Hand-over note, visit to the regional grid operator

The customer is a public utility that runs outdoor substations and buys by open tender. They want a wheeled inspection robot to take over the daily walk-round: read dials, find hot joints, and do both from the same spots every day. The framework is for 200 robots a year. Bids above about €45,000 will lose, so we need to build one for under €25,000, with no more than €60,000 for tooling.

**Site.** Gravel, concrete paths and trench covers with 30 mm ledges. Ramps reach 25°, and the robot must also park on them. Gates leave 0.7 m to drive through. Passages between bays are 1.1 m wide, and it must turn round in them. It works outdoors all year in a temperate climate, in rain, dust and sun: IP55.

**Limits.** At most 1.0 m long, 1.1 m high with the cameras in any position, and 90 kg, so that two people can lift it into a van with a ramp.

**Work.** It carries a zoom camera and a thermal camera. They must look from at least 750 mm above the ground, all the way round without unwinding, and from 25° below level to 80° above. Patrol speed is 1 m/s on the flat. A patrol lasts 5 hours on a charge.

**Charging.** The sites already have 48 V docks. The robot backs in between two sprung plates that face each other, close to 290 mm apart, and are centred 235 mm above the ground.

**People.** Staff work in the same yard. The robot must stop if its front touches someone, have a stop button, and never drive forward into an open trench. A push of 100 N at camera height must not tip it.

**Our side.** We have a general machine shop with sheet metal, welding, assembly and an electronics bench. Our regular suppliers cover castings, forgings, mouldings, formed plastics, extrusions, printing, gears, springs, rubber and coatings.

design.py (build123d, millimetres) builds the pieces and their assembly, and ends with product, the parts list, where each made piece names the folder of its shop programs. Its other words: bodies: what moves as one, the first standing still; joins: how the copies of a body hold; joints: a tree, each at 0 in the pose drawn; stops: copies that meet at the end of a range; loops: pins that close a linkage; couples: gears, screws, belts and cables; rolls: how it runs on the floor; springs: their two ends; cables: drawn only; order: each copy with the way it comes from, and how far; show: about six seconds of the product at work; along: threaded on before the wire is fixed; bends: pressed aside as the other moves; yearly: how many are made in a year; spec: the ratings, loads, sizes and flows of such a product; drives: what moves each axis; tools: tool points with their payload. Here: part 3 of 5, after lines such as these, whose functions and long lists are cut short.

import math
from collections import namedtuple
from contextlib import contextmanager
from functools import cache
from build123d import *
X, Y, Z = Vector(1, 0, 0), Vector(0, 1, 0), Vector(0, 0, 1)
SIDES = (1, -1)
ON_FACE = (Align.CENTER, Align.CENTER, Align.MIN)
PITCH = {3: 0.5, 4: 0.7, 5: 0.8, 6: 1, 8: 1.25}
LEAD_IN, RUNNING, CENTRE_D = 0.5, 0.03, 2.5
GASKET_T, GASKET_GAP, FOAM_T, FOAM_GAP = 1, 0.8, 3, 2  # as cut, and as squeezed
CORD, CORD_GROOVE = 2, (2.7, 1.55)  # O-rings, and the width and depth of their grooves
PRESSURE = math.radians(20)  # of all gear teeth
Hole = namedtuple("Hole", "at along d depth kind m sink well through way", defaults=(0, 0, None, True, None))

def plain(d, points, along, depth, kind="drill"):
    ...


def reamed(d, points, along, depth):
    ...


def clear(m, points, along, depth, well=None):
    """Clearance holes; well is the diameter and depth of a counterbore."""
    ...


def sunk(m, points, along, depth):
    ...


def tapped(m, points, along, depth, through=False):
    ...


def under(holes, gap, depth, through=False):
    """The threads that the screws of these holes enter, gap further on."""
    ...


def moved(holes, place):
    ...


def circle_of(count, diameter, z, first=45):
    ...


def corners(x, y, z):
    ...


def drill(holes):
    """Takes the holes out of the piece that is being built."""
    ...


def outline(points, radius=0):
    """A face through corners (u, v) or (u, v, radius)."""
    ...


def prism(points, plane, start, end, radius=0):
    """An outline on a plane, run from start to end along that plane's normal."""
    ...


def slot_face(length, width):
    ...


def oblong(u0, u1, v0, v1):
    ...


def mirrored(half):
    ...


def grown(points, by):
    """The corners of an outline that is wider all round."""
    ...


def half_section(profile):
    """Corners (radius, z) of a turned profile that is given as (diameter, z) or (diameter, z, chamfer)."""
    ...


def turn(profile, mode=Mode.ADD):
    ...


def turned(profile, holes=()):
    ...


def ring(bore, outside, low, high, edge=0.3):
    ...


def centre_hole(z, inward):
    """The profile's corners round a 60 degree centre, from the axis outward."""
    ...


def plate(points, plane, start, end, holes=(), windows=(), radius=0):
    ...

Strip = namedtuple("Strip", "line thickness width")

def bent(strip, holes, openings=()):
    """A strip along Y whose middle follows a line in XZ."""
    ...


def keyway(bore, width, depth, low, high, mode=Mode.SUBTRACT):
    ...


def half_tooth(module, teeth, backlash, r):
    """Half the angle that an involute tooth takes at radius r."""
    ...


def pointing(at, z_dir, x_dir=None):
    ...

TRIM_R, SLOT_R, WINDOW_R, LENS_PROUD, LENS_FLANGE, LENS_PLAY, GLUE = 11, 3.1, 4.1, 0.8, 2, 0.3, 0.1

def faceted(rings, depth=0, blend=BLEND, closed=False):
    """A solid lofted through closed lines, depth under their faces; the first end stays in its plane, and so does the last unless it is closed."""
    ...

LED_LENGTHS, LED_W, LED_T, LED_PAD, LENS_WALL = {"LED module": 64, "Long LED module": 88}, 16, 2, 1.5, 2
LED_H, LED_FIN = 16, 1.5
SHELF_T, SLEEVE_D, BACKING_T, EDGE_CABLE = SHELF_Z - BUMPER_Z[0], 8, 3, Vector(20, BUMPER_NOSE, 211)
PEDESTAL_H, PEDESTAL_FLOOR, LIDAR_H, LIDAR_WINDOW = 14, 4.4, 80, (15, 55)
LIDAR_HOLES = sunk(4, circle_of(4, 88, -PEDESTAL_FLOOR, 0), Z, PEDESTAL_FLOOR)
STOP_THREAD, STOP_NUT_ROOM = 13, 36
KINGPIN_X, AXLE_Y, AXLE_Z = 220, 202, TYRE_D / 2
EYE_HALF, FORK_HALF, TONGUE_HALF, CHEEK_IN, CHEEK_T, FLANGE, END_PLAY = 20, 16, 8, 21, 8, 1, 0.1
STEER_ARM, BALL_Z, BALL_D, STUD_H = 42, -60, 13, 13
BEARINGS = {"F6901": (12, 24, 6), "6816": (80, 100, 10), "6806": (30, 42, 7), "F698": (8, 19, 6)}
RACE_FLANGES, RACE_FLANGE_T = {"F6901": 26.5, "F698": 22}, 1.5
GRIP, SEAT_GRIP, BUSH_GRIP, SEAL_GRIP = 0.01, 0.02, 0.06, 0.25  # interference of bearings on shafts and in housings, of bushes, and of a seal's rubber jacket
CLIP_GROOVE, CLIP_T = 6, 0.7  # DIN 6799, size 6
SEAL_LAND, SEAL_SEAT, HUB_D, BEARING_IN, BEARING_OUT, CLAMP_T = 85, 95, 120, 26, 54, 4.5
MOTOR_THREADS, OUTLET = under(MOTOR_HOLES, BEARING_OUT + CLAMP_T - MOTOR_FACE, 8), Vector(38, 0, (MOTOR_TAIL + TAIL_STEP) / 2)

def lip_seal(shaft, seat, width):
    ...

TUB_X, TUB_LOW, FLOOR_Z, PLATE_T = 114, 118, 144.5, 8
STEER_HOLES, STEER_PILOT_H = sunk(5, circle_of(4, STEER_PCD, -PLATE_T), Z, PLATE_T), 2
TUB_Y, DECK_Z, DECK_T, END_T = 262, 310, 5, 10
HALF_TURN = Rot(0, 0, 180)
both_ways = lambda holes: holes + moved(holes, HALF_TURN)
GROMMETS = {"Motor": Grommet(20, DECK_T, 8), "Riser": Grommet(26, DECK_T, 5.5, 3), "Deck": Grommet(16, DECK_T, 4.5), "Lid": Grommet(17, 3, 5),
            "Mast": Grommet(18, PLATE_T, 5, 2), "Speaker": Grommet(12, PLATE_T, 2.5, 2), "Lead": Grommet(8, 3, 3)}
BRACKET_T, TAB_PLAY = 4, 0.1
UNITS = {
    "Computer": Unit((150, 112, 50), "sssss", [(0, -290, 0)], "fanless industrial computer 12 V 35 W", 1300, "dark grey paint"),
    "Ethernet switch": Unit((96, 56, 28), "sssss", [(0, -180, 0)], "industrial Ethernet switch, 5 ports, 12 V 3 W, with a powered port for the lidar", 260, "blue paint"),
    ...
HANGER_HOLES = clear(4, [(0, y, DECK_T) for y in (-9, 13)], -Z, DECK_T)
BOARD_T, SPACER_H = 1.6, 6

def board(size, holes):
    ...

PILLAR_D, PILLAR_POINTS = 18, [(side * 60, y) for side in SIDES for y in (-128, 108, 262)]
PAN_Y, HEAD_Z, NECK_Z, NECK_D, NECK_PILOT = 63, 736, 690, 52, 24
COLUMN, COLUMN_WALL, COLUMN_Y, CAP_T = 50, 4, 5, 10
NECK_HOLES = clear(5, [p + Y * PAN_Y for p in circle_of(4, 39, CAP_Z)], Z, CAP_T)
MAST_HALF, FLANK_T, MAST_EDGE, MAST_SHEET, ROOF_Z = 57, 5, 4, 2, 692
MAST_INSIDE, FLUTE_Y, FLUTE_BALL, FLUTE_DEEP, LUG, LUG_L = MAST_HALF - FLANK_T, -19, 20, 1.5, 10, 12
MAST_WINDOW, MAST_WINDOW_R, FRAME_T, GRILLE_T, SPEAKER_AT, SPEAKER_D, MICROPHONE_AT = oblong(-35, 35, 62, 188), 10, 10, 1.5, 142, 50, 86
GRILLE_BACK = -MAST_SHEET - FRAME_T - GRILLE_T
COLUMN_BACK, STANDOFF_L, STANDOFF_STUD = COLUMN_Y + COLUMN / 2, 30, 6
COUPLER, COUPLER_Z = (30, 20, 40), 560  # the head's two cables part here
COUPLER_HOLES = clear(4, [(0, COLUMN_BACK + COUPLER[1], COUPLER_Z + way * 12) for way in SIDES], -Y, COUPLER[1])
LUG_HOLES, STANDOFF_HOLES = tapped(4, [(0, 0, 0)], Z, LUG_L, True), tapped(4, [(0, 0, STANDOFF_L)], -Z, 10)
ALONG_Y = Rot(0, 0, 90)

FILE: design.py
def make_mast_lug():
    return plate(oblong(-LUG / 2, LUG / 2, -LUG / 2, LUG / 2), Plane.XY, 0, LUG_L, LUG_HOLES)


def make_standoff():
    with BuildPart() as standoff:
        with BuildSketch():
            RegularPolygon(3.5, 6, major_radius=False)
        extrude(amount=STANDOFF_L)
        turn([(0, 0), (4, 0), (4, -STANDOFF_STUD, LEAD_IN), (0, -STANDOFF_STUD)])
        drill(STANDOFF_HOLES)
    return standoff.part


def make_head_coupler():
    width, depth, height = COUPLER
    return plate(oblong(-width / 2, width / 2, COLUMN_BACK, COLUMN_BACK + depth), Plane.XY, COUPLER_Z - height / 2, COUPLER_Z + height / 2, COUPLER_HOLES, radius=2)


def make_window_frame():
    return plate(grown(MAST_WINDOW, 6), Plane.XY, -MAST_SHEET - FRAME_T, -MAST_SHEET, windows=[(MAST_WINDOW, MAST_WINDOW_R)], radius=MAST_WINDOW_R + 6)


def make_mast_grille():
    """The window's floor, slotted for the loudspeaker and the microphone."""
    slots = [oblong(-half, half, y - 1.5, y + 1.5) for half, y in (*((17, SPEAKER_AT + 7 * k) for k in range(-2, 3)), (6, MICROPHONE_AT))]
    return plate(grown(MAST_WINDOW, 6), Plane.XY, GRILLE_BACK, GRILLE_BACK + GRILLE_T, windows=[(slot, 1.4) for slot in slots], radius=MAST_WINDOW_R + 6)


def make_loudspeaker():
    return turned([(0, -3), (20, -3), (SPEAKER_D - 8, 0), (SPEAKER_D, 0), (SPEAKER_D, -3), (30, -9), (30, -16, 1), (0, -16)])


def make_microphone():
    return turned([(0, -1), (10, -1), (10, 0), (20, 0), (20, -12, 1), (0, -12)])


# ---------------------------------------------------------------- Head; its origin is on the pan axis, under its floor
HEAD_AT = Pos(0, PAN_Y, HEAD_Z)
HEAD_X, HEAD_Y, HEAD_H, HEAD_R, HEAD_WALL, HEAD_FLOOR, TILT_Z = 56, 87, 173, 6, 4, 8, 105
LID_T, SPIGOT_X, BOSS = 6, 44, 13
FRAME_X = HEAD_X - LID_T - GASKET_GAP
SHAFT_D, BEARING_D, BEARING_W = BEARINGS["6806"]
BEARING_SEAT = BEARING_D - SEAT_GRIP
SHOULDER_D, SEAT_SHOULDER, PAN_SPIGOT, COLLAR_D, COLLAR_H, SEAL_W, FLAT_DEPTH, FLAT_W = 32, 38, 48, 68, 18, 4, 0.6, 6
KEY_W, KEY_H, KEY_L, KEY_SEAT = 6, 4, 18, 2.5  # DIN 6885-3, for a hollow shaft


def ported(u, v0, v1, side_wall, floor, roof, play=0):
    """The inside of a profile that has a screw boss in each corner."""
    a, low, high, b = u - side_wall - play, v0 + floor + play, v1 - roof - play, BOSS + play
    return mirrored([(u - b, low, 1.5), (u - b, v0 + b, 3.2), (a, v0 + b, 1.5), (a, v1 - b, 1.5), (u - b, v1 - b, 3.2), (u - b, high, 1.5)])


HEAD_OUTLINE, HEAD_INSIDE = oblong(-HEAD_Y, HEAD_Y, 0, HEAD_H), ported(HEAD_Y, 0, HEAD_H, HEAD_WALL, HEAD_FLOOR, HEAD_WALL)
# A side's spigot centres in a milled register and bottoms on its step, so metal places the tilt bearings and limits the gasket's squeeze.
REGISTER_STEP, REGISTER_R = 1, 4.5
REGISTER_Y, REGISTER_Z = HEAD_Y - HEAD_WALL + REGISTER_STEP, (HEAD_FLOOR - REGISTER_STEP, HEAD_H - HEAD_WALL + REGISTER_STEP)
HEAD_REGISTER = mirrored([(REGISTER_Y - 23, REGISTER_Z[0]), (REGISTER_Y, REGISTER_Z[0] + 23), (REGISTER_Y, REGISTER_Z[1] - 23), (REGISTER_Y - 23, REGISTER_Z[1])])
HEAD_SPIGOT, SPIGOT_EDGE = grown(HEAD_REGISTER, -RUNNING), 0.3
VENT_HOLE = tapped(8, [(0, -58, 0)], Z, HEAD_FLOOR, True)  # the head breathes here, and the cameras through the tilt shaft
HEAD_POCKET = oblong(-66, 66, 20, 70)
LID_HOLES = sunk(4, [(HEAD_X, side * (HEAD_Y - 7), z) for side in SIDES for z in (7, HEAD_H - 7)], -X, LID_T)
PAN_HOLES = clear(4, circle_of(4, 57, -COLLAR_H), Z, COLLAR_H, well=(7.5, 5))

# The worm drive, the same for pan and tilt, runs in grease. Its origin is on the output axis at the mounting face; the worm lies along X.
MODULE, WHEEL_TEETH, WORM_D, WHEEL_W, WORM_Z, WORM_HALF, BACKLASH = 1, 50, 16, 10, 16, 10, 0.05
WORM_Y, LEAD = (WHEEL_TEETH * MODULE + WORM_D) / 2, math.pi * MODULE
LEAD_ANGLE = math.degrees(math.atan(MODULE / WORM_D))
WHEEL_D, WHEEL_HUB, WHEEL_TOP, SET_Z, RING_W, ENCODER_GAP = 53, 44, WORM_Z + WHEEL_W / 2, 6, 8, 0.3
BRACKET_X, BRACKET_GAP, BRACKET_Y, BRACKET_H = 24, 17, (21, 45, 58), WHEEL_TOP + RING_W + ENCODER_GAP
BELT_L, BELT_W, BELT_X, TOOTH_PITCH, PULLEY_TEETH, STEPPER_Y = 150, 6, 36, 2, (40, 20), 50
PULLEY_R = [teeth * TOOTH_PITCH / math.pi / 2 for teeth in PULLEY_TEETH]
BELT_SPAN = (lambda free: (free + math.sqrt(free ** 2 - 8 * (PULLEY_R[0] - PULLEY_R[1]) ** 2)) / 4)(BELT_L - math.pi * sum(PULLEY_R))
STEPPER_Z = WORM_Z + math.sqrt(BELT_SPAN ** 2 - (STEPPER_Y - WORM_Y) ** 2)
MOTOR_PLATE_T, STEPPER_W, STEPPER_L, STEPPER_PILOT, ENCODER_T = 3, 42, 40, 22, 5  # NEMA 17
DRIVE_ROW = sum(BRACKET_Y[1:]) / 2
DRIVE_PLACES = {"pan": Pos(0, 0, HEAD_FLOOR), "tilt": pointing((SPIGOT_X, 0, TILT_Z), -X, -Z)}
# The play of the bracket's two screws sets the mesh, and the slots of the motor plate tighten the belt.
drive_holes = lambda wall: clear(5, [(x, DRIVE_ROW, -wall) for x in (-17, 4)], Z, wall, well=(11, 4))
BELT_TAKE_UP = 1
PLATE_SCREWS = clear(4, [(BRACKET_X + MOTOR_PLATE_T, DRIVE_ROW, z) for z in (8, 22)], -X, MOTOR_PLATE_T)
STEPPER_SCREWS = clear(3, [(BRACKET_X + MOTOR_PLATE_T, STEPPER_Y + y, STEPPER_Z + z) for y, z, _ in corners(15.5, 15.5, 0)], -X, MOTOR_PLATE_T)
ENCODER_SCREWS = clear(3, [(-19.5, DRIVE_ROW + y, BRACKET_H + ENCODER_T) for y in (-4, 2.5)], -Z, ENCODER_T)
WORM_BRACKET_HOLES = (under(drive_holes(0), 0, 10) + under(PLATE_SCREWS, MOTOR_PLATE_T, 8.5) + under(ENCODER_SCREWS, ENCODER_T, 8)
                      + reamed(BEARINGS["F698"][1] - GRIP, [(BRACKET_X, WORM_Y, WORM_Z)], -X, 2 * BRACKET_X))
MOTOR_PLATE_HOLES = STEPPER_SCREWS + plain(STEPPER_PILOT + 0.4, [(BRACKET_X + MOTOR_PLATE_T, STEPPER_Y, STEPPER_Z)], -X, MOTOR_PLATE_T, "cut")
WORM_END = BRACKET_X + RACE_FLANGE_T
WORM_SEAT, WORM_SHAFT, CLIP_END = WORM_END - BEARINGS["F698"][2], BEARINGS["F698"][0], WORM_END + CLIP_T + 0.05
JOURNAL = [(WORM_D + 2 * MODULE, WORM_HALF, 2), (11, WORM_HALF), (11, WORM_SEAT), (WORM_SHAFT + GRIP / 2, WORM_SEAT), (WORM_SHAFT + GRIP / 2, WORM_END), (CLIP_GROOVE, WORM_END), (CLIP_GROOVE, CLIP_END), (WORM_SHAFT - 0.02, CLIP_END)]
WORM = [*centre_hole(-WORM_END - 3, 1), (WORM_SHAFT - 0.02, -WORM_END - 3, LEAD_IN), *((d, -z, *edge) for d, z, *edge in JOURNAL[::-1]), *JOURNAL,
        (WORM_SHAFT - 0.02, BELT_X + 4, LEAD_IN), *centre_hole(BELT_X + 4, -1)[::-1]]
WORM_ROOT = WORM_D / 2 - 1.25 * MODULE
WORM_TIP_GAP = LEAD / 2 - 2 * 1.25 * MODULE * math.tan(PRESSURE)
WORM_WHEEL = [(SHAFT_D, 0, 0.3), (SHOULDER_D + 2, 0), (SHOULDER_D + 2, 1), (WHEEL_HUB, 1, LEAD_IN), (WHEEL_HUB, WHEEL_TOP - WHEEL_W), (WHEEL_D, WHEEL_TOP - WHEEL_W), (WHEEL_D, WHEEL_TOP), (SHAFT_D, WHEEL_TOP, 0.3)]
KEY_TOP, GAP_R = SHAFT_D / 2 - KEY_SEAT + KEY_H, 13  # the gaps curve wider than the worm, which relieves the ends of the teeth
WHEEL_SET = tapped(5, [(WHEEL_HUB / 2, 0, SET_Z)], -X, WHEEL_HUB / 2 - KEY_TOP, True)


def make_worm():
    reach = 1.25 * MODULE + MODULE + 0.3
    flank = [(WORM_ROOT, WORM_TIP_GAP / 2), (WORM_ROOT + reach, WORM_TIP_GAP / 2 + reach * math.tan(PRESSURE))]
    groove = Solid.sweep(Plane.XZ * outline(flank + [(r, -z) for r, z in flank[::-1]]), Edge.make_helix(LEAD, LEAD, WORM_D / 2), is_frenet=True)
    with BuildPart() as worm:
        turn(WORM)
        for k in range(-4, 4):
            add(Pos(0, 0, k * LEAD) * groove, mode=Mode.SUBTRACT)
    return worm.part


def make_worm_wheel():
    """Its throat and its gaps curve round the worm, so the teeth bear along a line. One tooth lies on X, over the keyway."""
    pitch_r = WHEEL_TEETH * MODULE / 2
    at = lambda rise, way: Vector(pitch_r + rise, 0).rotate(Axis.Z, way * (180 / WHEEL_TEETH - half_tooth(MODULE, WHEEL_TEETH, BACKLASH, pitch_r + rise)))
    low, middle, high = (MODULE * k for k in (-1.25, 0, 2))
    gap = Face(Wire([*(Edge.make_three_point_arc(at(low, way), at(middle, way), at(high, way)) for way in SIDES), *(Edge.make_line(at(rise, 1), at(rise, -1)) for rise in (low, high))]))
    centre = Axis((pitch_r + GAP_R, 0, 0), Y)
    cutter = Pos(0, 0, WORM_Z) * Rot(-LEAD_ANGLE, 0, 0) * Solid.revolve(gap.rotate(centre, -40), 80, centre)
    with BuildPart() as wheel:
        turn(WORM_WHEEL)
        with Locations((0, 0, WORM_Z)):
            Torus(WORM_Y, WORM_D / 2 - MODULE, mode=Mode.SUBTRACT)
        add([Rot(0, 0, (k + 0.5) * 360 / WHEEL_TEETH) * cutter for k in range(WHEEL_TEETH)], mode=Mode.SUBTRACT)
        keyway(SHAFT_D, KEY_W, KEY_TOP + 0.1 - SHAFT_D / 2, 0, WHEEL_TOP)
        drill(WHEEL_SET)
    return wheel.part


def key_outline(z, less=0):
    return Plane((SHAFT_D / 2 - KEY_SEAT, 0, z), x_dir=Z, z_dir=X) * slot_face(KEY_L - less, KEY_W - less)


def make_wheel_key():
    with BuildPart() as key:
        extrude(key_outline(WHEEL_TOP / 2, 0.02), KEY_H, dir=X)
    return key.part


def make_worm_bracket():
    front, throat, back = BRACKET_Y
    return plate(mirrored([(BRACKET_X, back, 1), (BRACKET_X, front, 1), (BRACKET_GAP, front, 1), (BRACKET_GAP, throat, 4.5)]), Plane.XY, 0, BRACKET_H, WORM_BRACKET_HOLES)


def make_motor_plate():
    half = STEPPER_W / 2
    edge = [(BRACKET_Y[1], 1.5), (BRACKET_Y[2], 1.5), (BRACKET_Y[2], 26), (STEPPER_Y + half, STEPPER_Z - half), (STEPPER_Y + half, STEPPER_Z + half), (STEPPER_Y - half, STEPPER_Z + half),
            (STEPPER_Y - half, STEPPER_Z - half - 2), (BRACKET_Y[1], 28)]
    slots = [(grown(oblong(h.at.Y - 1, h.at.Y + 1, h.at.Z - 1 - BELT_TAKE_UP, h.at.Z + 1 + BELT_TAKE_UP), h.d / 2 - 1), 2.2) for h in PLATE_SCREWS]
    return plate(edge, Plane.YZ, BRACKET_X, BRACKET_X + MOTOR_PLATE_T, MOTOR_PLATE_HOLES, slots, radius=2)


STEPPER_AT = pointing((BRACKET_X, STEPPER_Y, STEPPER_Z), X, Y)
STEPPER_THREADS = under(moved(STEPPER_SCREWS, STEPPER_AT.inverse()), MOTOR_PLATE_T, 4.5)
STEPPER_PLUG = Vector(0, 12, -STEPPER_L - 3)


def make_stepper():
    half = STEPPER_W / 2
    with BuildPart() as stepper:
        add(prism(mirrored([(half - 3, -half), (half, 3 - half), (half, half - 3), (half - 3, half)]), Plane.XY, -STEPPER_L, 0))
        Cylinder(STEPPER_PILOT / 2, 2, align=ON_FACE)
        with Locations(STEPPER_PLUG):
            Box(16, 6, 4, align=ON_FACE)
        Cylinder(2.55, 30, mode=Mode.SUBTRACT)
        drill(STEPPER_THREADS)
    return stepper.part


def make_stepper_shaft():
    return turned([(0, -14.9), (5, -14.9), (5, 17, 0.3), (0, 17)])


def pulley(which, bore, start):  # a GT2 pulley along the drive's X, drawn to the tips of its teeth
    d, low, high = 2 * PULLEY_R[which] - 0.5, BELT_X - BELT_W / 2 - 0.3, BELT_X + BELT_W / 2 + 0.3
    with BuildPart() as wheel:
        turn([(bore, start, 0.3), (11, start), (11, start + 0.5), (16, start + 0.5), (16, low - 0.8), (d + 4.4, low - 0.8), (d + 4.4, low), (d, low), (d, high), (d + 4.4, high), (d + 4.4, high + 0.8), (bore, high + 0.8)])
        drill(pulley_set(bore, start))
    return wheel.part


PULLEY_STARTS = (CLIP_END + 0.25, BRACKET_X + MOTOR_PLATE_T - 0.5)
pulley_set = lambda bore, start: tapped(3, [(8, 0, (start + 0.5 + BELT_X - BELT_W / 2 - 1.1) / 2)], -X, 8 - bore / 2, True)


def make_worm_pulley():
    return pulley(0, WORM_SHAFT, PULLEY_STARTS[0])


def make_motor_pulley():
    return pulley(1, 5, PULLEY_STARTS[1])


def make_belt():
    def loop(off):
        big, small = (r - 0.25 + off for r in PULLEY_R)
        n = Vector((big - small) / BELT_SPAN, math.sqrt(1 - ((big - small) / BELT_SPAN) ** 2))
        m, far = Vector(n.X, -n.Y), X * BELT_SPAN
        return Wire([Edge.make_three_point_arc(n * big, X * -big, m * big), Edge.make_line(m * big, far + m * small),
                     Edge.make_three_point_arc(far + m * small, far + X * small, far + n * small), Edge.make_line(far + n * small, n * big)])
    with BuildPart() as belt:
        extrude(Face(loop(1.2), [loop(0)]), BELT_W / 2, both=True)
    return belt.part


def make_encoder_ring():
    return turned(ring(SHAFT_D + 0.04, WHEEL_HUB, WHEEL_TOP, WHEEL_TOP + RING_W))


def make_encoder_head():
    return plate([(-BRACKET_X, BRACKET_Y[2]), (-BRACKET_X, 34), (-6, SHOULDER_D / 2 + LEAD_IN), (6, SHOULDER_D / 2 + LEAD_IN), (6, BRACKET_Y[2])], Plane.XY, BRACKET_H, BRACKET_H + ENCODER_T, ENCODER_SCREWS, radius=2)


# The neck stands still and the head walks round it.
NECK_LOW, NECK_TOP, NECK_BORE = NECK_Z - HEAD_Z, HEAD_FLOOR + WHEEL_TOP + RING_W + 1, 16
LOW_BEARING = -COLLAR_H + SEAL_W + 1
NECK = [(NECK_BORE, NECK_LOW - 4, LEAD_IN), (NECK_PILOT - 0.05, NECK_LOW - 4, LEAD_IN), (NECK_PILOT - 0.05, NECK_LOW), (NECK_D, NECK_LOW, LEAD_IN), (NECK_D, -COLLAR_H - 1, 1), (SHOULDER_D, -COLLAR_H - 1),
        (SHOULDER_D, LOW_BEARING, 0.3), (SHAFT_D + GRIP, LOW_BEARING), (SHAFT_D + GRIP, HEAD_FLOOR - 0.2), (SHAFT_D - 0.02, HEAD_FLOOR), (SHAFT_D - 0.02, NECK_TOP, LEAD_IN), (NECK_BORE, NECK_TOP, LEAD_IN)]
NECK_THREADS = under(moved(NECK_HOLES, HEAD_AT.inverse()), CAP_T, 12)
NECK_KEY = HEAD_FLOOR + WHEEL_TOP / 2
PAN_HOUSING = [(BEARING_SEAT, -COLLAR_H, LEAD_IN), (COLLAR_D, -COLLAR_H, 1), (COLLAR_D, 0), (PAN_SPIGOT - 0.05, 0), (PAN_SPIGOT - 0.05, HEAD_FLOOR, LEAD_IN), (BEARING_SEAT, HEAD_FLOOR, 0.3),
               (BEARING_SEAT, HEAD_FLOOR - BEARING_W), (SEAT_SHOULDER, HEAD_FLOOR - BEARING_W), (SEAT_SHOULDER, LOW_BEARING + BEARING_W), (BEARING_SEAT, LOW_BEARING + BEARING_W)]


def keyed(profile, key, flats, holes):
    """A shaft with a keyseat for the worm wheel, and flats for set screws, on its +X side."""
    with BuildPart() as shaft:
        turn(profile)
        extrude(key_outline(key), KEY_H, dir=X, mode=Mode.SUBTRACT)
        for z in flats:
            add(prism(oblong(SHAFT_D / 2 - FLAT_DEPTH, SHAFT_D, -10, 10), Plane.XY, z - FLAT_W / 2, z + FLAT_W / 2), mode=Mode.SUBTRACT)
        drill(holes)
    return shaft.part

def make_neck():
    return keyed(NECK, NECK_KEY, [], NECK_THREADS)


def make_pan_housing():
    return turned(PAN_HOUSING, PAN_HOLES)


def make_pan_seal():
    return lip_seal(SHOULDER_D, BEARING_D, SEAL_W)


def make_tilt_seal():
    return lip_seal(SHAFT_D, TILT_SEAL_D, SEAL_W)


def make_slip_ring():
    return turned([(0, NECK_TOP - 34), (NECK_BORE - 0.1, NECK_TOP - 34, 1), (NECK_BORE - 0.1, NECK_TOP), (24, NECK_TOP), (24, NECK_TOP + 2), (8.1, NECK_TOP + 2), (8.1, NECK_TOP - 20), (0, NECK_TOP - 20)])


FORK_Z, FORK_T, FORK_SLOT, ROTOR_TOP = BRACKET_H + ENCODER_T, 1.5, 6.2, NECK_TOP + 11
FORK_HOLES = [h._replace(at=h.at + Z * FORK_T, depth=FORK_T) for h in ENCODER_SCREWS]


def make_slip_ring_rotor():
    with BuildPart() as rotor:
        turn([(0, NECK_TOP - 19.9), (8, NECK_TOP - 19.9), (8, ROTOR_TOP), (0, ROTOR_TOP)])
        for side in SIDES:
            add(prism(oblong(side * (FORK_SLOT / 2 - 0.05), side * 5, -5, 5), Plane.XY, HEAD_FLOOR + FORK_Z - 0.05, HEAD_FLOOR + FORK_Z + FORK_T + 0.05), mode=Mode.SUBTRACT)
    return rotor.part


def make_slip_ring_fork():
    """It carries the slip ring's rotor round with the head."""
    half = FORK_SLOT / 2
    edge = [(-BRACKET_X, BRACKET_Y[2]), (-BRACKET_X, 42), (-7, 14), (-7, -1.4), (-half, -1.4), (-half, 4.1, 0), (half, 4.1, 0), (half, -1.4), (7, -1.4), (7, 14), (-10, 46), (-10, BRACKET_Y[2])]
    return plate(edge, Plane.XY, FORK_Z, FORK_Z + FORK_T, FORK_HOLES, radius=1)


FRAME_HOLES = (under(both_ways(LID_HOLES), HEAD_X - FRAME_X, 15) + under(PAN_HOLES, COLLAR_H, HEAD_FLOOR, True) + moved(drive_holes(HEAD_FLOOR), DRIVE_PLACES["pan"]) + VENT_HOLE)
HEAD_BOARD, HEAD_BOARD_AT = (132, 38), pointing((-SPIGOT_X + SPACER_H, 0, 147), X, Y)
HEAD_BOARD_HOLES = [h._replace(d=3.2) for h in clear(3, corners(HEAD_BOARD[0] / 2 - 4.5, HEAD_BOARD[1] / 2 - 4.5, BOARD_T), -Z, BOARD_T)]
HEAD_PLUGS = {"supply": (46, 13), "pan encoder": (24, 13), "tilt encoder": (3, 13), "cameras": (-46, 13), "pan motor": (46, -13), "tilt motor": (-46, -13)}
TILT_SEAL_D, TILT_SEAT = 40, SPIGOT_X + BEARING_W
TILT_DRIVE_HOLES = moved(drive_holes(HEAD_X - SPIGOT_X), DRIVE_PLACES["tilt"])
BOARD_THREADS = moved(under(moved(HEAD_BOARD_HOLES, HEAD_BOARD_AT), BOARD_T + SPACER_H, 7.5), HALF_TURN)
LID_EDGE = 1.5


def make_head_frame():
    with BuildPart() as frame:
        extrude(Plane.YZ * outline(HEAD_OUTLINE, HEAD_R), FRAME_X, both=True)
        extrude(Plane.YZ * outline(HEAD_INSIDE), FRAME_X, both=True, mode=Mode.SUBTRACT)
        add([prism(HEAD_REGISTER, Plane.YZ, side * SPIGOT_X, side * HEAD_X, REGISTER_R) for side in SIDES], mode=Mode.SUBTRACT)
        drill(FRAME_HOLES + plain(PAN_SPIGOT, [(0, 0, 0)], Z, HEAD_FLOOR))
    return frame.part


def head_side(holes):
    with BuildPart() as side:
        extrude(Plane.YZ.offset(HEAD_X - LID_T) * outline(HEAD_OUTLINE, HEAD_R), LID_T, dir=X)
        chamfer(side.faces().sort_by(Axis.X)[-1].edges(), LID_EDGE)
        add(prism(HEAD_SPIGOT, Plane.YZ, SPIGOT_X, HEAD_X - LID_T, REGISTER_R))
        chamfer(side.faces().sort_by(Axis.X)[0].edges(), SPIGOT_EDGE)
        add(prism(HEAD_POCKET, Plane.YZ, SPIGOT_X, HEAD_X - 4, 9), mode=Mode.SUBTRACT)
        drill([Hole(Vector(SPIGOT_X, 0, TILT_Z), X, SEAT_SHOULDER - 1, 12, "bore", well=(BEARING_SEAT, BEARING_W))])
        drill([Hole(Vector(HEAD_X, 0, TILT_Z), -X, TILT_SEAL_D, SEAL_W, "bore", through=False)] + LID_HOLES + holes)
    return side.part


def make_drive_side():
    return head_side(TILT_DRIVE_HOLES)


def make_board_side():
    return head_side(BOARD_THREADS)


def make_head_gasket():
    return plate(HEAD_OUTLINE, Plane.YZ, 0, GASKET_T, clear(4, [h.at - X * HEAD_X for h in LID_HOLES], X, GASKET_T), [(HEAD_INSIDE, 0), (HEAD_REGISTER, REGISTER_R)], radius=HEAD_R)


def make_breather():
    with BuildPart() as breather:
        with BuildSketch():
            RegularPolygon(6, 6, major_radius=False)
        extrude(amount=-5)
        turn([(4, 0), (8, 0), (8, HEAD_FLOOR, LEAD_IN), (4, HEAD_FLOOR)])
    return breather.part


def make_head_board():
    return board(HEAD_BOARD, HEAD_BOARD_HOLES)


# The tilt shaft's and the camera hubs' Z is the tilt axis, with the origin in the middle of the head.
CAMERA_X, CAMERA_W, CAMERA_H, CAMERA_FRONT, CAMERA_BACK, CAMERA_WALLS = 116, 96, 90, -103, 119, (5, 3)
HUB_WALL, TILT_BORE, CAMERA_PILOT = CAMERA_X - CAMERA_W / 2, 20, 36
TILT_END, TILT_SHOULDER, HUB_SET_Z = HUB_WALL + 12, SPIGOT_X - WHEEL_TOP - RING_W, HEAD_X + 4.5
# A hub's slit end reaches into its camera, where a collar clamps it on the shaft; the set screw only clocks it, and an O-ring seals it.
COLLET_D, COLLET_END, SLIT_W, SLIT_L, CLAMP_COLLAR, SHAFT_RING_Z = 35, TILT_END + 1.5, 2.5, 9, (50, 8), HUB_WALL - 1
SHAFT_GROOVE = (SHAFT_D - 2 * CORD_GROOVE[1], (SHAFT_RING_Z - CORD_GROOVE[0] / 2, SHAFT_RING_Z + CORD_GROOVE[0] / 2))
TILT_SHAFT = [(TILT_BORE, -TILT_END, 1), (SHAFT_D - 0.02, -TILT_END, LEAD_IN), (SHAFT_D - 0.02, END_PLAY - SPIGOT_X), (SHOULDER_D, END_PLAY - SPIGOT_X), (SHOULDER_D, TILT_SHOULDER), (SHAFT_D - 0.02, TILT_SHOULDER),
              (SHAFT_D - 0.02, TILT_END, LEAD_IN), (TILT_BORE, TILT_END, 1)]
TILT_KEY, TILT_FLATS = SPIGOT_X - WHEEL_TOP / 2, [-HUB_SET_Z, HUB_SET_Z]
TILT_WINDOW = plain(16, [(-SHOULDER_D / 2, 0, 0)], X, SHOULDER_D / 2 - 5)
CAMERA_HUB = [(SHAFT_D, HEAD_X + 1, 1), (46, HEAD_X + 1, LEAD_IN), (46, HUB_WALL - 4), (68, HUB_WALL - 4, LEAD_IN), (68, HUB_WALL), (CAMERA_PILOT - 0.05, HUB_WALL), (CAMERA_PILOT - 0.05, HUB_WALL + 4),
              (COLLET_D - 0.02, HUB_WALL + 4.5), (COLLET_D - 0.02, COLLET_END, LEAD_IN), (TILT_BORE + 3, COLLET_END), (TILT_BORE + 3, TILT_END), (SHAFT_D, TILT_END)]
CAMERA_HUB_HOLES = sunk(4, circle_of(4, 57, HUB_WALL - 4), Z, 4)
CAMERA_HUB_SET = tapped(4, [(23, 0, HUB_SET_Z)], -X, 23 - SHAFT_D / 2, True)
COLLAR_SCREW = clear(4, [((COLLET_D + 7) / 2, 5, 0)], -Y, 4.5)
COLLAR_THREAD = under(COLLAR_SCREW, 6, 13, True)


def make_tilt_shaft():
    with BuildPart() as shaft:
        add(keyed(TILT_SHAFT, TILT_KEY, TILT_FLATS, TILT_WINDOW))
        for side in SIDES:
            turn(oblong(SHAFT_GROOVE[0], SHOULDER_D, *(side * z for z in SHAFT_GROOVE[1])), Mode.SUBTRACT)
    return shaft.part


def make_camera_hub():
    with BuildPart() as hub:
        turn(CAMERA_HUB)
        with Locations((0, 0, COLLET_END - SLIT_L)):
            for angle in (0, 90):
                Box(CAMERA_PILOT + 2, SLIT_W, SLIT_L, rotation=(0, 0, angle), align=ON_FACE, mode=Mode.SUBTRACT)
        drill(CAMERA_HUB_HOLES + CAMERA_HUB_SET)
    return hub.part


def make_clamp_collar():
    outside, width = CLAMP_COLLAR
    with BuildPart() as collar:
        turn(ring(COLLET_D, outside, -width / 2, width / 2))
        add(prism(oblong(0, outside, -1, 1), Plane.XY, -width, width), mode=Mode.SUBTRACT)
        drill([h._replace(at=h.at + Y * 14, depth=h.depth + 14, well=(7.4, 14)) for h in COLLAR_SCREW] + COLLAR_THREAD)
    return collar.part


# ---------------------------------------------------------------- Cameras; the origin is where the tilt axis crosses the camera's own
CAMERA_OUTLINE = oblong(-CAMERA_W / 2, CAMERA_W / 2, -CAMERA_H / 2, CAMERA_H / 2)
CAMERA_INSIDE = ported(CAMERA_W / 2, -CAMERA_H / 2, CAMERA_H / 2, CAMERA_WALLS[0], CAMERA_WALLS[1], CAMERA_WALLS[1])
TUBE_ENDS = (CAMERA_FRONT + LID_T + GASKET_GAP, CAMERA_BACK - LID_T - GASKET_GAP)
end_holes = lambda y, along: clear(4, [(x, y, z) for x, z, _ in corners(CAMERA_W / 2 - 7.5, CAMERA_H / 2 - 7.5, 0)], along, LID_T)
FRONT_HOLES, BACK_HOLES = end_holes(CAMERA_FRONT, Y), end_holes(CAMERA_BACK, -Y)
WINDOWS, GLASS_T, BEZEL = {"zoom": (50, 46), "thermal": (45, 40)}, 3, (52, 1.5)
WIPER_AT, WIPER_L, WIPER_SWEEP, WIPER_PRESS = Vector(26, CAMERA_FRONT, 31), 60, 80, 0.4
LAMP_Z, LAMP_D, LAMP_L, VISOR_T, LAMP_CABLE_Y = CAMERA_H / 2 + 14, 17, 22, 3, -66
LAMP_HOLES = clear(3, [(side * 32, -70, CAMERA_H / 2 + VISOR_T) for side in SIDES], -Z, VISOR_T)
LAMP_WAY = plain(GROMMETS["Lead"].hole, [(0, LAMP_CABLE_Y, CAMERA_H / 2)], -Z, CAMERA_WALLS[1])
SLED_Z, SLED_BACK = -30, CAMERA_BACK - LID_T
SLED = Strip([(-70, SLED_Z - BRACKET_T / 2), (SLED_BACK - BRACKET_T / 2, SLED_Z - BRACKET_T / 2), (SLED_BACK - BRACKET_T / 2, 10)], BRACKET_T, 44)
SLED_SCREWS = clear(4, [(side * 12, CAMERA_BACK, -4) for side in SIDES], -Y, LID_T)
CORE_SCREWS = clear(3, [(x, y - 25, z) for x, y, z in corners(14, 22, SLED_Z - BRACKET_T)], Z, BRACKET_T)
SLED_HOLES = moved(CORE_SCREWS + under(SLED_SCREWS, LID_T, BRACKET_T, True), ALONG_Y.inverse())
hub_place = lambda side: pointing((0, 0, 0), X * side, -Z)


def tube_holes(side):
    hub = moved(under(CAMERA_HUB_HOLES, 4, CAMERA_WALLS[0], True), Pos(-side * CAMERA_X, 0, 0) * hub_place(side))
    lamp = under(LAMP_HOLES, VISOR_T, CAMERA_WALLS[1], True) + LAMP_WAY
    return hub + under(FRONT_HOLES + BACK_HOLES, LID_T + GASKET_GAP, 11) + lamp * (side < 0)


def camera_tube(side):
    holes = tube_holes(side) + plain(CAMERA_PILOT, [(-side * CAMERA_W / 2, 0, 0)], X * side, CAMERA_WALLS[0])
    return plate(CAMERA_OUTLINE, Plane.XZ, -TUBE_ENDS[1], -TUBE_ENDS[0], holes, [(CAMERA_INSIDE, 0)], radius=HEAD_R)


def make_thermal_housing():
    return camera_tube(1)


def make_zoom_housing():
    return camera_tube(-1)


def end_plate(y, inward, holes):
    with BuildPart() as end:
        extrude(Plane.XZ.offset(-y) * outline(CAMERA_OUTLINE, HEAD_R), LID_T, dir=inward)
        chamfer(end.faces().sort_by(Axis((0, 0, 0), inward))[0].edges(), 1)
        drill(holes)
    return end.part


window_hole = lambda kind: [Hole(Y * CAMERA_FRONT, Y, WINDOWS[kind][1], LID_T, "bore", well=(WINDOWS[kind][0] + 2 * GLUE, GLASS_T))]
# The wiper's gearmotor stands in a plain hole, and two unevenly spaced screws fix its angle; its origin is on the front plate's face, with Z into the camera.
WIPER_PLACE, WIPER_NOSE, WIPER_FLANGE, WIPER_RING = pointing(WIPER_AT, Y, X), 8, 3.2, 9
WIPER_SCREWS = clear(3, [(-13, -3, LID_T + WIPER_FLANGE), (7, 12, LID_T + WIPER_FLANGE)], -Z, WIPER_FLANGE)
WIPER_HOLES = reamed(WIPER_NOSE, [WIPER_AT], Y, LID_T) + moved(under(WIPER_SCREWS, WIPER_FLANGE, 3.7), WIPER_PLACE)


def make_zoom_front():
    return end_plate(CAMERA_FRONT, Y, FRONT_HOLES + window_hole("zoom") + WIPER_HOLES)


def make_thermal_front():
    """A raised rim guards the germanium."""
    (outside, high), (seat,) = BEZEL, window_hole("thermal")
    with BuildPart() as front:
        add(end_plate(CAMERA_FRONT, Y, FRONT_HOLES))
        with Locations(Plane.XZ.offset(-CAMERA_FRONT)):
            Cylinder(outside / 2, high, align=ON_FACE)
        drill([seat._replace(at=seat.at - Y * high, depth=LID_T + high, well=(seat.well[0], GLASS_T + high))])
    return front.part


def make_camera_back():
    return end_plate(CAMERA_BACK, -Y, BACK_HOLES + SLED_SCREWS)


def make_camera_gasket():
    return plate(CAMERA_OUTLINE, Plane.XZ, -GASKET_T / 2, GASKET_T / 2, clear(4, [h.at for h in end_holes(-GASKET_T / 2, Y)], Y, GASKET_T), [(CAMERA_INSIDE, 0)], radius=HEAD_R)


def make_camera_sled():
    return bent(SLED, SLED_HOLES)


def make_zoom_window():
    return turned([(0, 0), (WINDOWS["zoom"][0], 0, 0.3), (WINDOWS["zoom"][0], GLASS_T, 0.3), (0, GLASS_T)])


def make_thermal_window():
    return turned([(0, 0), (WINDOWS["thermal"][0], 0, 0.3), (WINDOWS["thermal"][0], GLASS_T, 0.3), (0, GLASS_T)])


CORE_BACK = 50


def camera_core(width, lens):
    with BuildPart() as core:
        add(prism(oblong(-width / 2, width / 2, SLED_Z, width / 2), Plane.XZ, -CORE_BACK, 54, 3))
        barrel = [(0, 54), (lens, 54), (lens, -CAMERA_FRONT - LID_T - 1, 1), (lens - 8, -CAMERA_FRONT - LID_T - 1), (lens - 14, -CAMERA_FRONT - LID_T - 5), (14, -CAMERA_FRONT - LID_T - 5),
                  (12, -CAMERA_FRONT - LID_T - 8), (0, -CAMERA_FRONT - LID_T - 7)]
        revolve(Plane(origin=(0, 0, 0), x_dir=X, z_dir=-Z) * outline(half_section(barrel)), Axis.Y)
        with Locations((0, CORE_BACK + 3, 8)):
            Box(16, 6, 10)
        drill(under(CORE_SCREWS, BRACKET_T, 7))
    return core.part


def make_zoom_camera():
    return camera_core(50, 48)


def make_thermal_camera():
    return camera_core(44, 42)


def make_lamp_hood():
    """A visor over the zoom camera, with the lamp in a tapering hump."""
    top, low = CAMERA_H / 2 + VISOR_T, CAMERA_H / 2
    hump = [[Vector(x, y, z) for x, y in oblong(-half, half, front, back)] for half, front, back, z in ((21, CAMERA_FRONT, -18, top - 1), (9, CAMERA_FRONT + 1, -72, top + 24))]
    with BuildPart() as hood:
        add(prism(oblong(-CAMERA_W / 2 + 2, CAMERA_W / 2 - 2, CAMERA_FRONT - 5, -14), Plane.XY, low, top, 6))
        add(faceted(hump, blend=4))
        drill(LAMP_HOLES + [Hole(Vector(0, CAMERA_FRONT, LAMP_Z), Y, 8, LAMP_CABLE_Y - CAMERA_FRONT + 3, "drill", well=(LAMP_D + 2 * GLUE, LAMP_L), through=False)])
        add(prism(oblong(-6.5, 6.5, LAMP_CABLE_Y - 13, LAMP_CABLE_Y + 6.5), Plane.XY, low, LAMP_Z), mode=Mode.SUBTRACT)
    return hood.part


def make_fill_lamp():
    return turned([(0, 0), (LAMP_D - 4, 1), (LAMP_D - 4, 0), (LAMP_D, 0, 0.3), (LAMP_D, LAMP_L, LEAD_IN), (0, LAMP_L)])


def make_wiper_gearmotor():
    (width, depth), middle = CORD_GROOVE, WIPER_RING + CORD
    with BuildPart() as motor:
        turn([(4.1, 0.5), (WIPER_NOSE - RUNNING, 0.5, 0.3), (WIPER_NOSE - RUNNING, LID_T), (16, LID_T), (16, LID_T + 38, 1), (0, LID_T + 38), (0, 14), (4.1, 14)])
        for h in WIPER_SCREWS:
            with BuildSketch(Plane.XY.offset(LID_T)):
                SlotCenterToCenter(2 * Vector(h.at.X, h.at.Y).length, 7, rotation=math.degrees(math.atan2(h.at.Y, h.at.X)))
                split(bisect_by=Plane((h.at.X / 2, h.at.Y / 2, 0), z_dir=(h.at.X, h.at.Y, 0)))
            extrude(amount=WIPER_FLANGE, dir=Z)
        turn(oblong(middle - width, middle + width, LID_T, LID_T + depth), Mode.SUBTRACT)
        drill(WIPER_SCREWS)
    return motor.part


def make_wiper_shaft(less=0):
    with BuildPart() as shaft:
        turn([(0, -8), (4 - less, -8, 0.3), (4 - less, 13.9), (0, 13.9)])
        add(prism(oblong(1.5, 3, -3, 3), Plane.XY, -8, -2.5), mode=Mode.SUBTRACT)
    return shaft.part


def make_wiper_arm():
    with BuildPart() as arm:
        turn([(0, -9.5), (10, -9.5, 1), (10, -2.5), (0, -2.5)])
        add(prism(oblong(-WIPER_L - 6, 0, -2.5, 2.5), Plane.XY, -8, -3.5, 2))
        add(make_wiper_shaft(2 * GRIP), mode=Mode.SUBTRACT)
    return arm.part


def make_wiper_blade():
    """Its lip is bent aside by the glass."""
    with BuildPart() as blade:
        add(prism([(-1.5, -3.5), (1.5, -3.5), (0.3, WIPER_PRESS), (-0.3, WIPER_PRESS)], Plane.YZ, -WIPER_L, -10))
    return blade.part


# ---------------------------------------------------------------- Standard parts
SCREW_KINDS = {"ISO4762": "Cap screw", "ISO7380": "Button screw", "ISO10642": "Sunk screw", "ISO4026": "Set screw"}
CAP, BUTTON, SUNK, SET = SCREW_KINDS
CAP_HEADS, KEYS = {3: 5.5, 4: 7, 5: 8.5, 6: 10}, {CAP: {3: 2.5, 4: 3, 5: 4, 6: 5}, SET: {3: 1.5, 4: 2, 5: 2.5}}


def make_screw(kind, m, length):
    shank = [(0, -length), (m, -length, 0.12 * m)]
    button = {3: 5.7, 4: 7.6, 5: 9.5, 6: 10.5, 8: 14}[m]
    head = {CAP: [(m, 0), (CAP_HEADS.get(m, 0), 0), (CAP_HEADS.get(m, 0), m, 0.1 * m), (0, m)], SUNK: [(m, -0.62 * m), (2.24 * m, 0), (0, 0)], SET: [(m, 0), (0, 0)],
            BUTTON: [(m, 0), (button, 0), (button, 0.08 * m), (0.9 * button, 0.22 * m), (0.68 * button, 0.42 * m), (0.42 * button, 0.55 * m), (0, 0.55 * m)]}[kind]
    with BuildPart() as screw:
        turn(shank + head)
        with BuildSketch(Plane.XY.offset(head[-1][1])):
            RegularPolygon(KEYS.get(kind, {3: 2, 4: 2.5, 5: 3, 6: 4, 8: 5})[m] / 2, 6, major_radius=False)
        extrude(amount=-0.45 * m, mode=Mode.SUBTRACT)
    return screw.part


def make_clip():
    with BuildPart() as clip:
        with BuildSketch():
            Circle(6)
            Circle(CLIP_GROOVE / 2, mode=Mode.SUBTRACT)
            Polygon((0, -2.6), (7, -2.6), (7, 2.6), (0, 2.6), align=None, mode=Mode.SUBTRACT)
        extrude(amount=CLIP_T)
    return clip.part


WASHER_T, SEALING_T = 1.6, 1


def make_washer():
    return turned(ring(8.4, 16, 0, WASHER_T, 0.05))


SEALING_WASHERS = {5: ("Sealing washer", 10), 4: ("Small sealing washer", 8.5)}


def make_sealing_washer(m):
    return turned(ring(m + 0.2, SEALING_WASHERS[m][1], 0, SEALING_T, 0.05))


def make_flat_washer():
    return turned(ring(5.3, 10, 0, SEALING_T, 0.05))


def make_dowel(d, length):
    return turned([(0, 0), (d, 0, 0.1 * d), (d, length, 0.1 * d), (0, length)])


def make_o_ring(bore):
    with BuildPart() as o_ring:
        Torus((bore + CORD) / 2, CORD / 2)
    return o_ring.part


def make_shell_washer():
    """It spreads a screw's load on the plastic, and takes up the formed wall's scatter."""
    return turned(ring(4.2, 8, 0, GASKET_T, 0.05))


# ---------------------------------------------------------------- Pieces: what is made, and what is bought
PIECES = {}
ALU, SHEET_ALU, HARD_ALU = "aluminium 6061-T6", "aluminium 5052-H32", "aluminium 7075-T6"
BLACK, BODY, BLUE, WHITE, ANODISED = "#2a2b2d paint", "#47484b paint", "#4a7cbd paint", "#f1f1f1 paint", "#2a2b2d anodised"
BLACK_ZINC = "#2a2b2d zinc steel"


def made(material, finish, *names):
    for name in names:
        PIECES[name] = {"folder": name.lower().replace(" ", "_"), "material": material, "finish": finish}


def bought(name, what, grams=None, finish="stainless steel", material=None, threads=(), male=()):
    ends = [(False, h.m, PITCH[h.m], h.at, h.at + h.along * h.depth) for h in threads] + list(male)
    more = {"grams": grams, "material": material, "threads": [{"male": out, "d": d, "pitch": p, "from": tuple(a), "to": tuple(b)} for out, d, p, a, b in ends]}
    PIECES[name] = {"bought": what, "finish": finish, **{key: value for key, value in more.items() if value}}


made("ASA", BODY, "Left shell", "Right shell", "Nose", "Tail")
made("ASA", BLUE, "Top cover")
made("rubber EPDM", "#47484b rubber", "Bumper")
made(SHEET_ALU, BODY, "Left mast flank", "Right mast flank", "Mast back")
made(ALU, BODY, "Mast lug")
made(SHEET_ALU, "#d6d6d8 paint", "Mast front")
made("ASA", "black plastic", "Window frame")
made("PA12", WHITE, "Lamp hood")
made("PA12", "light grey plastic", "Board lid")
made("PA12", BLACK, "Left sensor pocket", "Right sensor pocket")
made("acrylic", "white plastic", "Left headlamp lens", "Right headlamp lens", "Left side lens", "Right side lens")  # opal
made("acrylic", "#15171b plastic", "Sensor pane")  # smoked, and clear to infrared
made(ALU, BLACK, "Side plate", "End plate", "Rear plate", "Floor plate", "Pivot cheek", "Upper wishbone", "Lower wishbone", "Trunnion", "Seal retainer", "Lidar pedestal", "Pan housing")
made(ALU, ANODISED, "Knuckle")
made(ALU, "#8d8f93 paint", "Side rail")
made(ALU, "aluminium", "Deck plate", "Spine plate", "Pillar", "Bearing spacer", "Outer spacer", "Bearing clamp", "Mast foot", "Mast column", "Mast cap", "Worm bracket", "Motor plate", "Camera hub")
made(SHEET_ALU, BLACK, "Plinth", "Mast grille", "Bumper plate", "Nose carrier", "Rear carrier")
made(SHEET_ALU, "aluminium", "Slip ring fork", "Shell bracket", "Camera sled")
made(ALU, WHITE, "Drive side", "Board side", "Zoom front", "Thermal front", "Camera back")
made("aluminium 6063-T6", WHITE, "Head frame", "Zoom housing", "Thermal housing")
made("aluminium A356", "#55575a paint", "Rim")
made("alloy steel 42CrMo4", BLACK_ZINC, "Steering rack", "Steering pinion")
made("stainless steel 420", "stainless steel", "Outer pin", "Inner pin", "Damper pin")
made("stainless steel 303", "stainless steel", "Kingpin", "Tilt shaft")
made(HARD_ALU, BLACK, "Hub")
made(HARD_ALU, ANODISED, "Neck")
made("case-hardening steel 16MnCr5", "steel", "Worm")
made("spring steel", "#1f6fc0 paint", "Coil spring")
made("brass C360", "nickel", "Charging contact")
made("phenolic laminate", "#3a2a20 plastic", "Contact bush")
made("acetal (POM)", "black plastic", "Rack housing", "Rack liner", "Battery guide")
made("rubber EPDM", "black rubber", "Head gasket", "Camera gasket", "Plinth gasket")
made("foam", "black rubber", "Board gasket")
made("FR4", "green plastic", "Control board", "Head board")

WHEEL_DRIVE = "wheel actuator 48 V 200 W: frameless motor, 50:1 planetary gear, 0.6 Nm spring brake with hand release, encoder, IP65"
STEER_DRIVE = "steering actuator 48 V 100 W: frameless motor, 64:1 planetary gear, 18 Nm, absolute output encoder, IP65"
STEPPER, WIPER_DRIVE = "NEMA 17 stepper motor 24 V 1.2 A, 0.4 Nm", "geared wiper motor 24 V 1 W, 16 mm, sealed, with end stops"
WIPER = "camera wiper arm with blade, 60 mm"
DAMPER, TRACK_ROD = "coil-over damper, 8 mm eyes, 25 mm stroke, with bump buffer", "zinc-plated track rod with two M6 ball joints"
SLIP_RING, LIDAR, STOP = "capsule slip ring 16 mm, 18 ways, 2 A, with Ethernet", "16-beam lidar 12 V 9 W, 109 mm", "emergency stop switch 22 mm, two break contacts"
bought("Drive gearmotor", WHEEL_DRIVE, 1750, BLACK, threads=MOTOR_THREADS)
bought("Drive output", WHEEL_DRIVE, 105, "steel")
bought("Steering gearmotor", STEER_DRIVE, 1250, BLACK, threads=under(STEER_HOLES, PLATE_T, 10))
bought("Steering output", STEER_DRIVE, 50, "steel")
bought("Damper body", DAMPER, 110, "#55575a paint")
bought("Damper rod", DAMPER, 70, "steel")
bought("Spring seat", DAMPER, 5, "#55575a paint")
bought("Track rod", TRACK_ROD, 60, BLACK_ZINC)
bought("Ball stud", TRACK_ROD, 14, male=[(True, 6, 1, (0, 0, STUD_H), (0, 0, STUD_H + 7))])
bought("Tyre", "solid rubber tyre 270 x 82 for a 196 rim", 2450, "#4a4b4d rubber", "rubber NR")  # solid and bonded to the rim
bought("Pivot bush", "flanged polymer plain bush 8 x 10 x 7", 0.5, "dark grey plastic", "acetal (POM)")
for name, size, grams in (("Kingpin", "F6901", 12), ("Hub", "6816", 150), ("Head", "6806", 26), ("Worm", "F698", 8)):
    for part, share in (("inner", 0.3), ("outer", 0.7)):
        bought(f"{name} bearing {part}", f"ball bearing {size}-2RS{' C3' * (name == 'Hub')}, " + " x ".join(map(str, BEARINGS[size])), round(grams * share, 1), "steel")
for name, size, grams in (("Hub seal", (SEAL_LAND, SEAL_SEAT, 5), 9), ("Pan seal", (SHOULDER_D, BEARING_D, SEAL_W), 3), ("Tilt seal", (SHAFT_D, TILT_SEAL_D, SEAL_W), 3)):
    bought(name, "radial shaft seal " + " x ".join(map(str, size)), grams, "black rubber", "rubber NBR")
for name, size in GROMMETS.items():
    bought(f"{name} grommet", f"split sealing grommet with strain relief for a hole of {size.hole} in a wall of {size.wall}", 3, "black rubber", "rubber EPDM")
bought("Battery", "lithium iron phosphate rack battery 48 V 24 Ah with 60 A fuse, thermistor, and protection board with charge gauge on CAN, IP65", 11500, BLACK)
for name, unit in UNITS.items():
    bought(name, unit.bought, unit.grams, unit.finish)
bought("Drop sensor", "photoelectric distance sensor 24 V 1 W", 60, "#20242e plastic", threads=under(HANGER_HOLES, DECK_T, 8))
bought("Climate probe", "temperature and humidity probe 24 V", 40, "white plastic", threads=under(HANGER_HOLES, DECK_T, 8))
bought("Safety edge", "hollow pressure-sensitive safety edge 18 x 20, break contact", 70, "#3c3d3f rubber", "rubber EPDM")
for name, grams in (("Deck seal", 14), ("Cover seal", 4), ("Nose seal", 0.2), ("Tail seal", 0.2)):
    bought(name, "self-adhesive closed-cell EPDM foam strip", grams, "black rubber", "foam")
bought("Harness clip", f"snap-on harness clip with tie for a post of {PILLAR_D}", 4, "black plastic", "PA6")
bought("Head coupler", "twin cable coupler M12, power and Ethernet, IP67", 40, "black plastic")
bought("Breather", "membrane vent M8 with its seal, IP67", 4, male=[(True, 8, PITCH[8], (0, 0, 0), (0, 0, HEAD_FLOOR))])
bought("Worm wheel", "throated worm wheel, module 1, 50 teeth, for a single-start worm of 16, bore 30 with keyway", 190, "bronze", "phosphor bronze", threads=WHEEL_SET)
bought("Wheel key", f"parallel key {KEY_W} x {KEY_H} x {KEY_L}", 3, "steel", "steel C45")
bought("Clamp collar", f"slit clamp collar {COLLET_D} x {CLAMP_COLLAR[0]} x {CLAMP_COLLAR[1]}", 20, "aluminium", HARD_ALU, threads=COLLAR_THREAD)
bought("Contact washer", "brass washer 6.4 x 18 x 1.6", 3, "brass", "brass C260")
bought("Lidar", LIDAR, 820, "#c9cacd paint", threads=under(LIDAR_HOLES, PEDESTAL_FLOOR, 8))
bought("Lidar window", LIDAR, 50, "#1f4c8f plastic")
bought("Stop switch", STOP, 45, "aluminium", male=[(True, 22, 1, (0, 0, 0), (0, 0, -STOP_THREAD))])
bought("Stop knob", STOP, 10, "#c0202c plastic")
bought("Stop nut", "panel nut M22x1", 8, male=[(False, 22, 1, (0, 0, 0), (0, 0, 5))])
bought("Antenna", "2.4 GHz whip antenna with an M12 stud", 55, male=[(True, 12, 1, (0, 0, 0), (0, 0, -12))])
bought("Antenna nut", "panel nut M12x1", 2, male=[(False, 12, 1, (0, 0, 0), (0, 0, 3))])
for name, length in LED_LENGTHS.items():
    bought(name, f"LED bar 24 V 2 W, {length} long, on an anodised cooling channel {LED_W} x {LED_H}, self-adhesive", length / 5, "aluminium")
bought("Fill lamp", "LED spot lamp 12 V 3 W", 12, "#dfe3e6 plastic")
bought("Loudspeaker", "waterproof loudspeaker 50 mm, 8 ohm 3 W", 45, "black plastic")
bought("Microphone", "waterproof microphone 5 V", 6, "black plastic")
bought("Cable lug", "ring cable lug M6", 2, "copper", "copper")
bought("Nose spacer", "spacer 4.3 x 10 x 6", 1, "aluminium")
bought("Board spacer", "spacer 3.2 x 6 x 6", 0.3, "aluminium")
bought("Stepper", STEPPER, 275, "black paint", threads=STEPPER_THREADS)
bought("Stepper shaft", STEPPER, 5, "steel")
bought("Worm pulley", "GT2 toothed pulley, 40 teeth, bore 8", 14, "aluminium", threads=pulley_set(WORM_SHAFT, PULLEY_STARTS[0]))
bought("Motor pulley", "GT2 toothed pulley, 20 teeth, bore 5", 6, "aluminium", threads=pulley_set(5, PULLEY_STARTS[1]))
bought("Belt", "GT2 toothed belt 150 x 6", 2, "black rubber", "rubber CR")
bought("Encoder ring", "magnetic encoder ring 30 x 44", 20, "blackened steel")
bought("Encoder head", "absolute magnetic encoder read head 3.3 V, for a gap of 0.1 to 0.5", 8, "black plastic")
bought("Slip ring", SLIP_RING, 18, "black plastic")
bought("Slip ring rotor", SLIP_RING, 5, "black plastic")
bought("Zoom camera", "30x zoom network camera 12 V 5 W", 380, "#111214 plastic", threads=under(CORE_SCREWS, BRACKET_T, 7))
bought("Thermal camera", "thermal network camera 640 x 512, 12 V 3 W, with a second port", 320, "#111214 plastic", threads=under(CORE_SCREWS, BRACKET_T, 7))
bought("Zoom window", "glass window 50 x 3", 15, "clear", "glass")
bought("Thermal window", "germanium window 45 x 3", 25, "#5e3436 plastic", "glass")
bought("Wiper gearmotor", WIPER_DRIVE, 25)
bought("Wiper shaft", WIPER_DRIVE, 3)
bought("Wiper arm", WIPER, 4, "aluminium")
bought("Wiper blade", WIPER, 1, "black rubber", "rubber EPDM")
bought("Clip", f"DIN6799 {CLIP_GROOVE}")
bought("Washer", "ISO7089 M8")
bought("Flat washer", "ISO7089 M5")
for m, (name, outside) in SEALING_WASHERS.items():
    bought(name, f"bonded sealing washer M{m}, {outside} x {SEALING_T}", 0.4)
bought("Shell washer", "rubber washer 4.2 x 8 x 1", 0.05, "black rubber", "rubber EPDM")
bought("Standoff", f"hexagon standoff M4 x {STANDOFF_L}, male to female", 9, threads=STANDOFF_HOLES, male=[(True, 4, PITCH[4], (0, 0, 0), (0, 0, -STANDOFF_STUD))])
bought("Bumper sleeve", f"spacer 5.3 x {SLEEVE_D} x {SHELF_T}", 3)


# ---------------------------------------------------------------- Fitting: where each copy stands, what it moves with, and how it gets there
PLACES, SCREWS, BODIES, JOINS, ORDER = {}, {}, {"frame": []}, [], []
JOINTS, LOOPS, STOPS, SPRINGS, COUPLES, DRIVES, WHEELS, CABLES = [], [], [], [], [], [], [], []
HERE, steps = Location(), [ORDER]
listed = lambda v: [round(c, 4) for c in v]

class Site:
    """A place in the robot, with the body that its pieces move with."""

    def __init__(self, place=HERE, body="frame"):
        self.place, self.body = place, body

    def sub(self, place=HERE, body=None):
        return Site(self.place * place, body or self.body)

    def at(self, point):
        return listed((self.place * Pos(point)).position)

    def way(self, direction):
        return listed((self.place * Pos(direction)).position - self.place.position)

    def copy(self, piece, place=HERE):
        PLACES.setdefault(piece, []).append(self.place * place)
        BODIES.setdefault(self.body, []).append(name := f"{piece}-{len(PLACES[piece])}")
        return name

    @staticmethod
    def last(piece):
        return f"{piece}-{len(PLACES[piece])}"

    def step(self, names, way=None, travel=0, **more):
        moves = {"path": [self.way(move) for move in way]} if isinstance(way, list) else {"from": self.way(way), "travel": travel} if way is not None else {}
        steps[-1].append({"put": names, **moves, **more})

    def put(self, piece, places=HERE, way=None, travel=0, join=(), **more):
        names = [self.copy(piece, place) for place in (places if isinstance(places, list) else [places])]
        self.step(names, way, travel, **more)
        JOINS.extend([name, *join] for name in names if join)
        return names[0]

    def screws(self, kind, length, holes):
        # Each goes in with medium threadlocker, which also seals the threads that pass through a wall; it isn't listed as a join
        for m, along in dict.fromkeys((h.m, tuple(listed(h.along))) for h in holes):
            piece = f"{SCREW_KINDS[kind]} M{m}x{length}"
            SCREWS[piece] = (kind, m, length)
            bought(piece, f"{kind} M{m}x{length}", finish="blackened steel" if (kind, m, length) in DARK_SCREWS else "stainless steel", material="stainless steel 304")
            seats = [h for h in holes if (h.m, tuple(listed(h.along))) == (m, along)]
            self.put(piece, [pointing(h.at + h.along * (h.well[1] if h.well else 0), -h.along) for h in seats], -Vector(along), length + 1 + max(h.well[1] if h.well else 0 for h in seats))

    def dowels(self, d, length, holes, host, sunk_by=0):
        """They are driven in through the holes, and are tight in the host."""
        bought(piece := f"Dowel {d}x{length}", f"ISO2338 {d}x{length}")
        self.put(piece, [pointing(h.at + h.along * sunk_by, h.along) for h in holes], -holes[0].along, length + sunk_by + 1, (host, "press"))

    def o_ring(self, bore, place, way=None, travel=0, **more):
        bought(piece := f"O-ring {bore}", f"ORING {bore}x{CORD}", finish="black rubber", material="rubber NBR")
        self.put(piece, place, way, travel, **more)

    def grommets(self, size, holes, wall):
        self.put(f"{size} grommet", [pointing(h.at, h.along) for h in holes], -holes[0].along, GROMMETS[size].wall + 4, (wall, "snap"))

    def bearing(self, name, place, outer, shaft, housing, travel, aside=None):
        """The inner ring moves with this site and the outer with another; the bearing comes along its own Z, or against it, and before that from aside."""
        rings = [self.copy(f"{name} bearing inner", place), self.sub(body=outer).copy(f"{name} bearing outer", place)]
        self.sub(place).step(rings, Z * math.copysign(1, travel) if aside is None else [Z * travel, aside], abs(travel))
        JOINS.extend([ring_name, seat, "press"] for ring_name, seat in zip(rings, (shaft, housing)) if seat)
        return rings

    @contextmanager
    def group(self, name, way, travel=0):
        steps.append([])
        yield
        ORDER.append({"group": name, "steps": steps.pop()})
        self.step(["@" + name], way, travel)

    def joint(self, name, on, moves, at, axis, kind="hinge", **more):
        JOINTS.append({"name": name, "type": kind, "on": on, "moves": moves, "at": self.at(at), "axis": self.way(axis), **more})


DARK_SCREWS = {(BUTTON, 4, 8), (BUTTON, 4, 10), (BUTTON, 4, 16), (CAP, 5, 12), (CAP, 4, 16), (SUNK, 5, 20), (SUNK, 4, 16)}
robot = Site()
CORNERS = {f"{end} {side}": (x, y) for end, y in (("front", -1), ("rear", 1)) for side, x in (("left", 1), ("right", -1))}
sunk_set = lambda holes, deep: [h._replace(at=h.at + h.along * deep) for h in holes]


def corner_site(name):
    """The corner's place, and the way along its Y in which the robot's middle lies."""
    x, y = CORNERS[name]
    return Site(Pos(x * KINGPIN_X, y * AXLE_Y, AXLE_Z) * Rot(0, 0, 90 - 90 * x)), -x * y
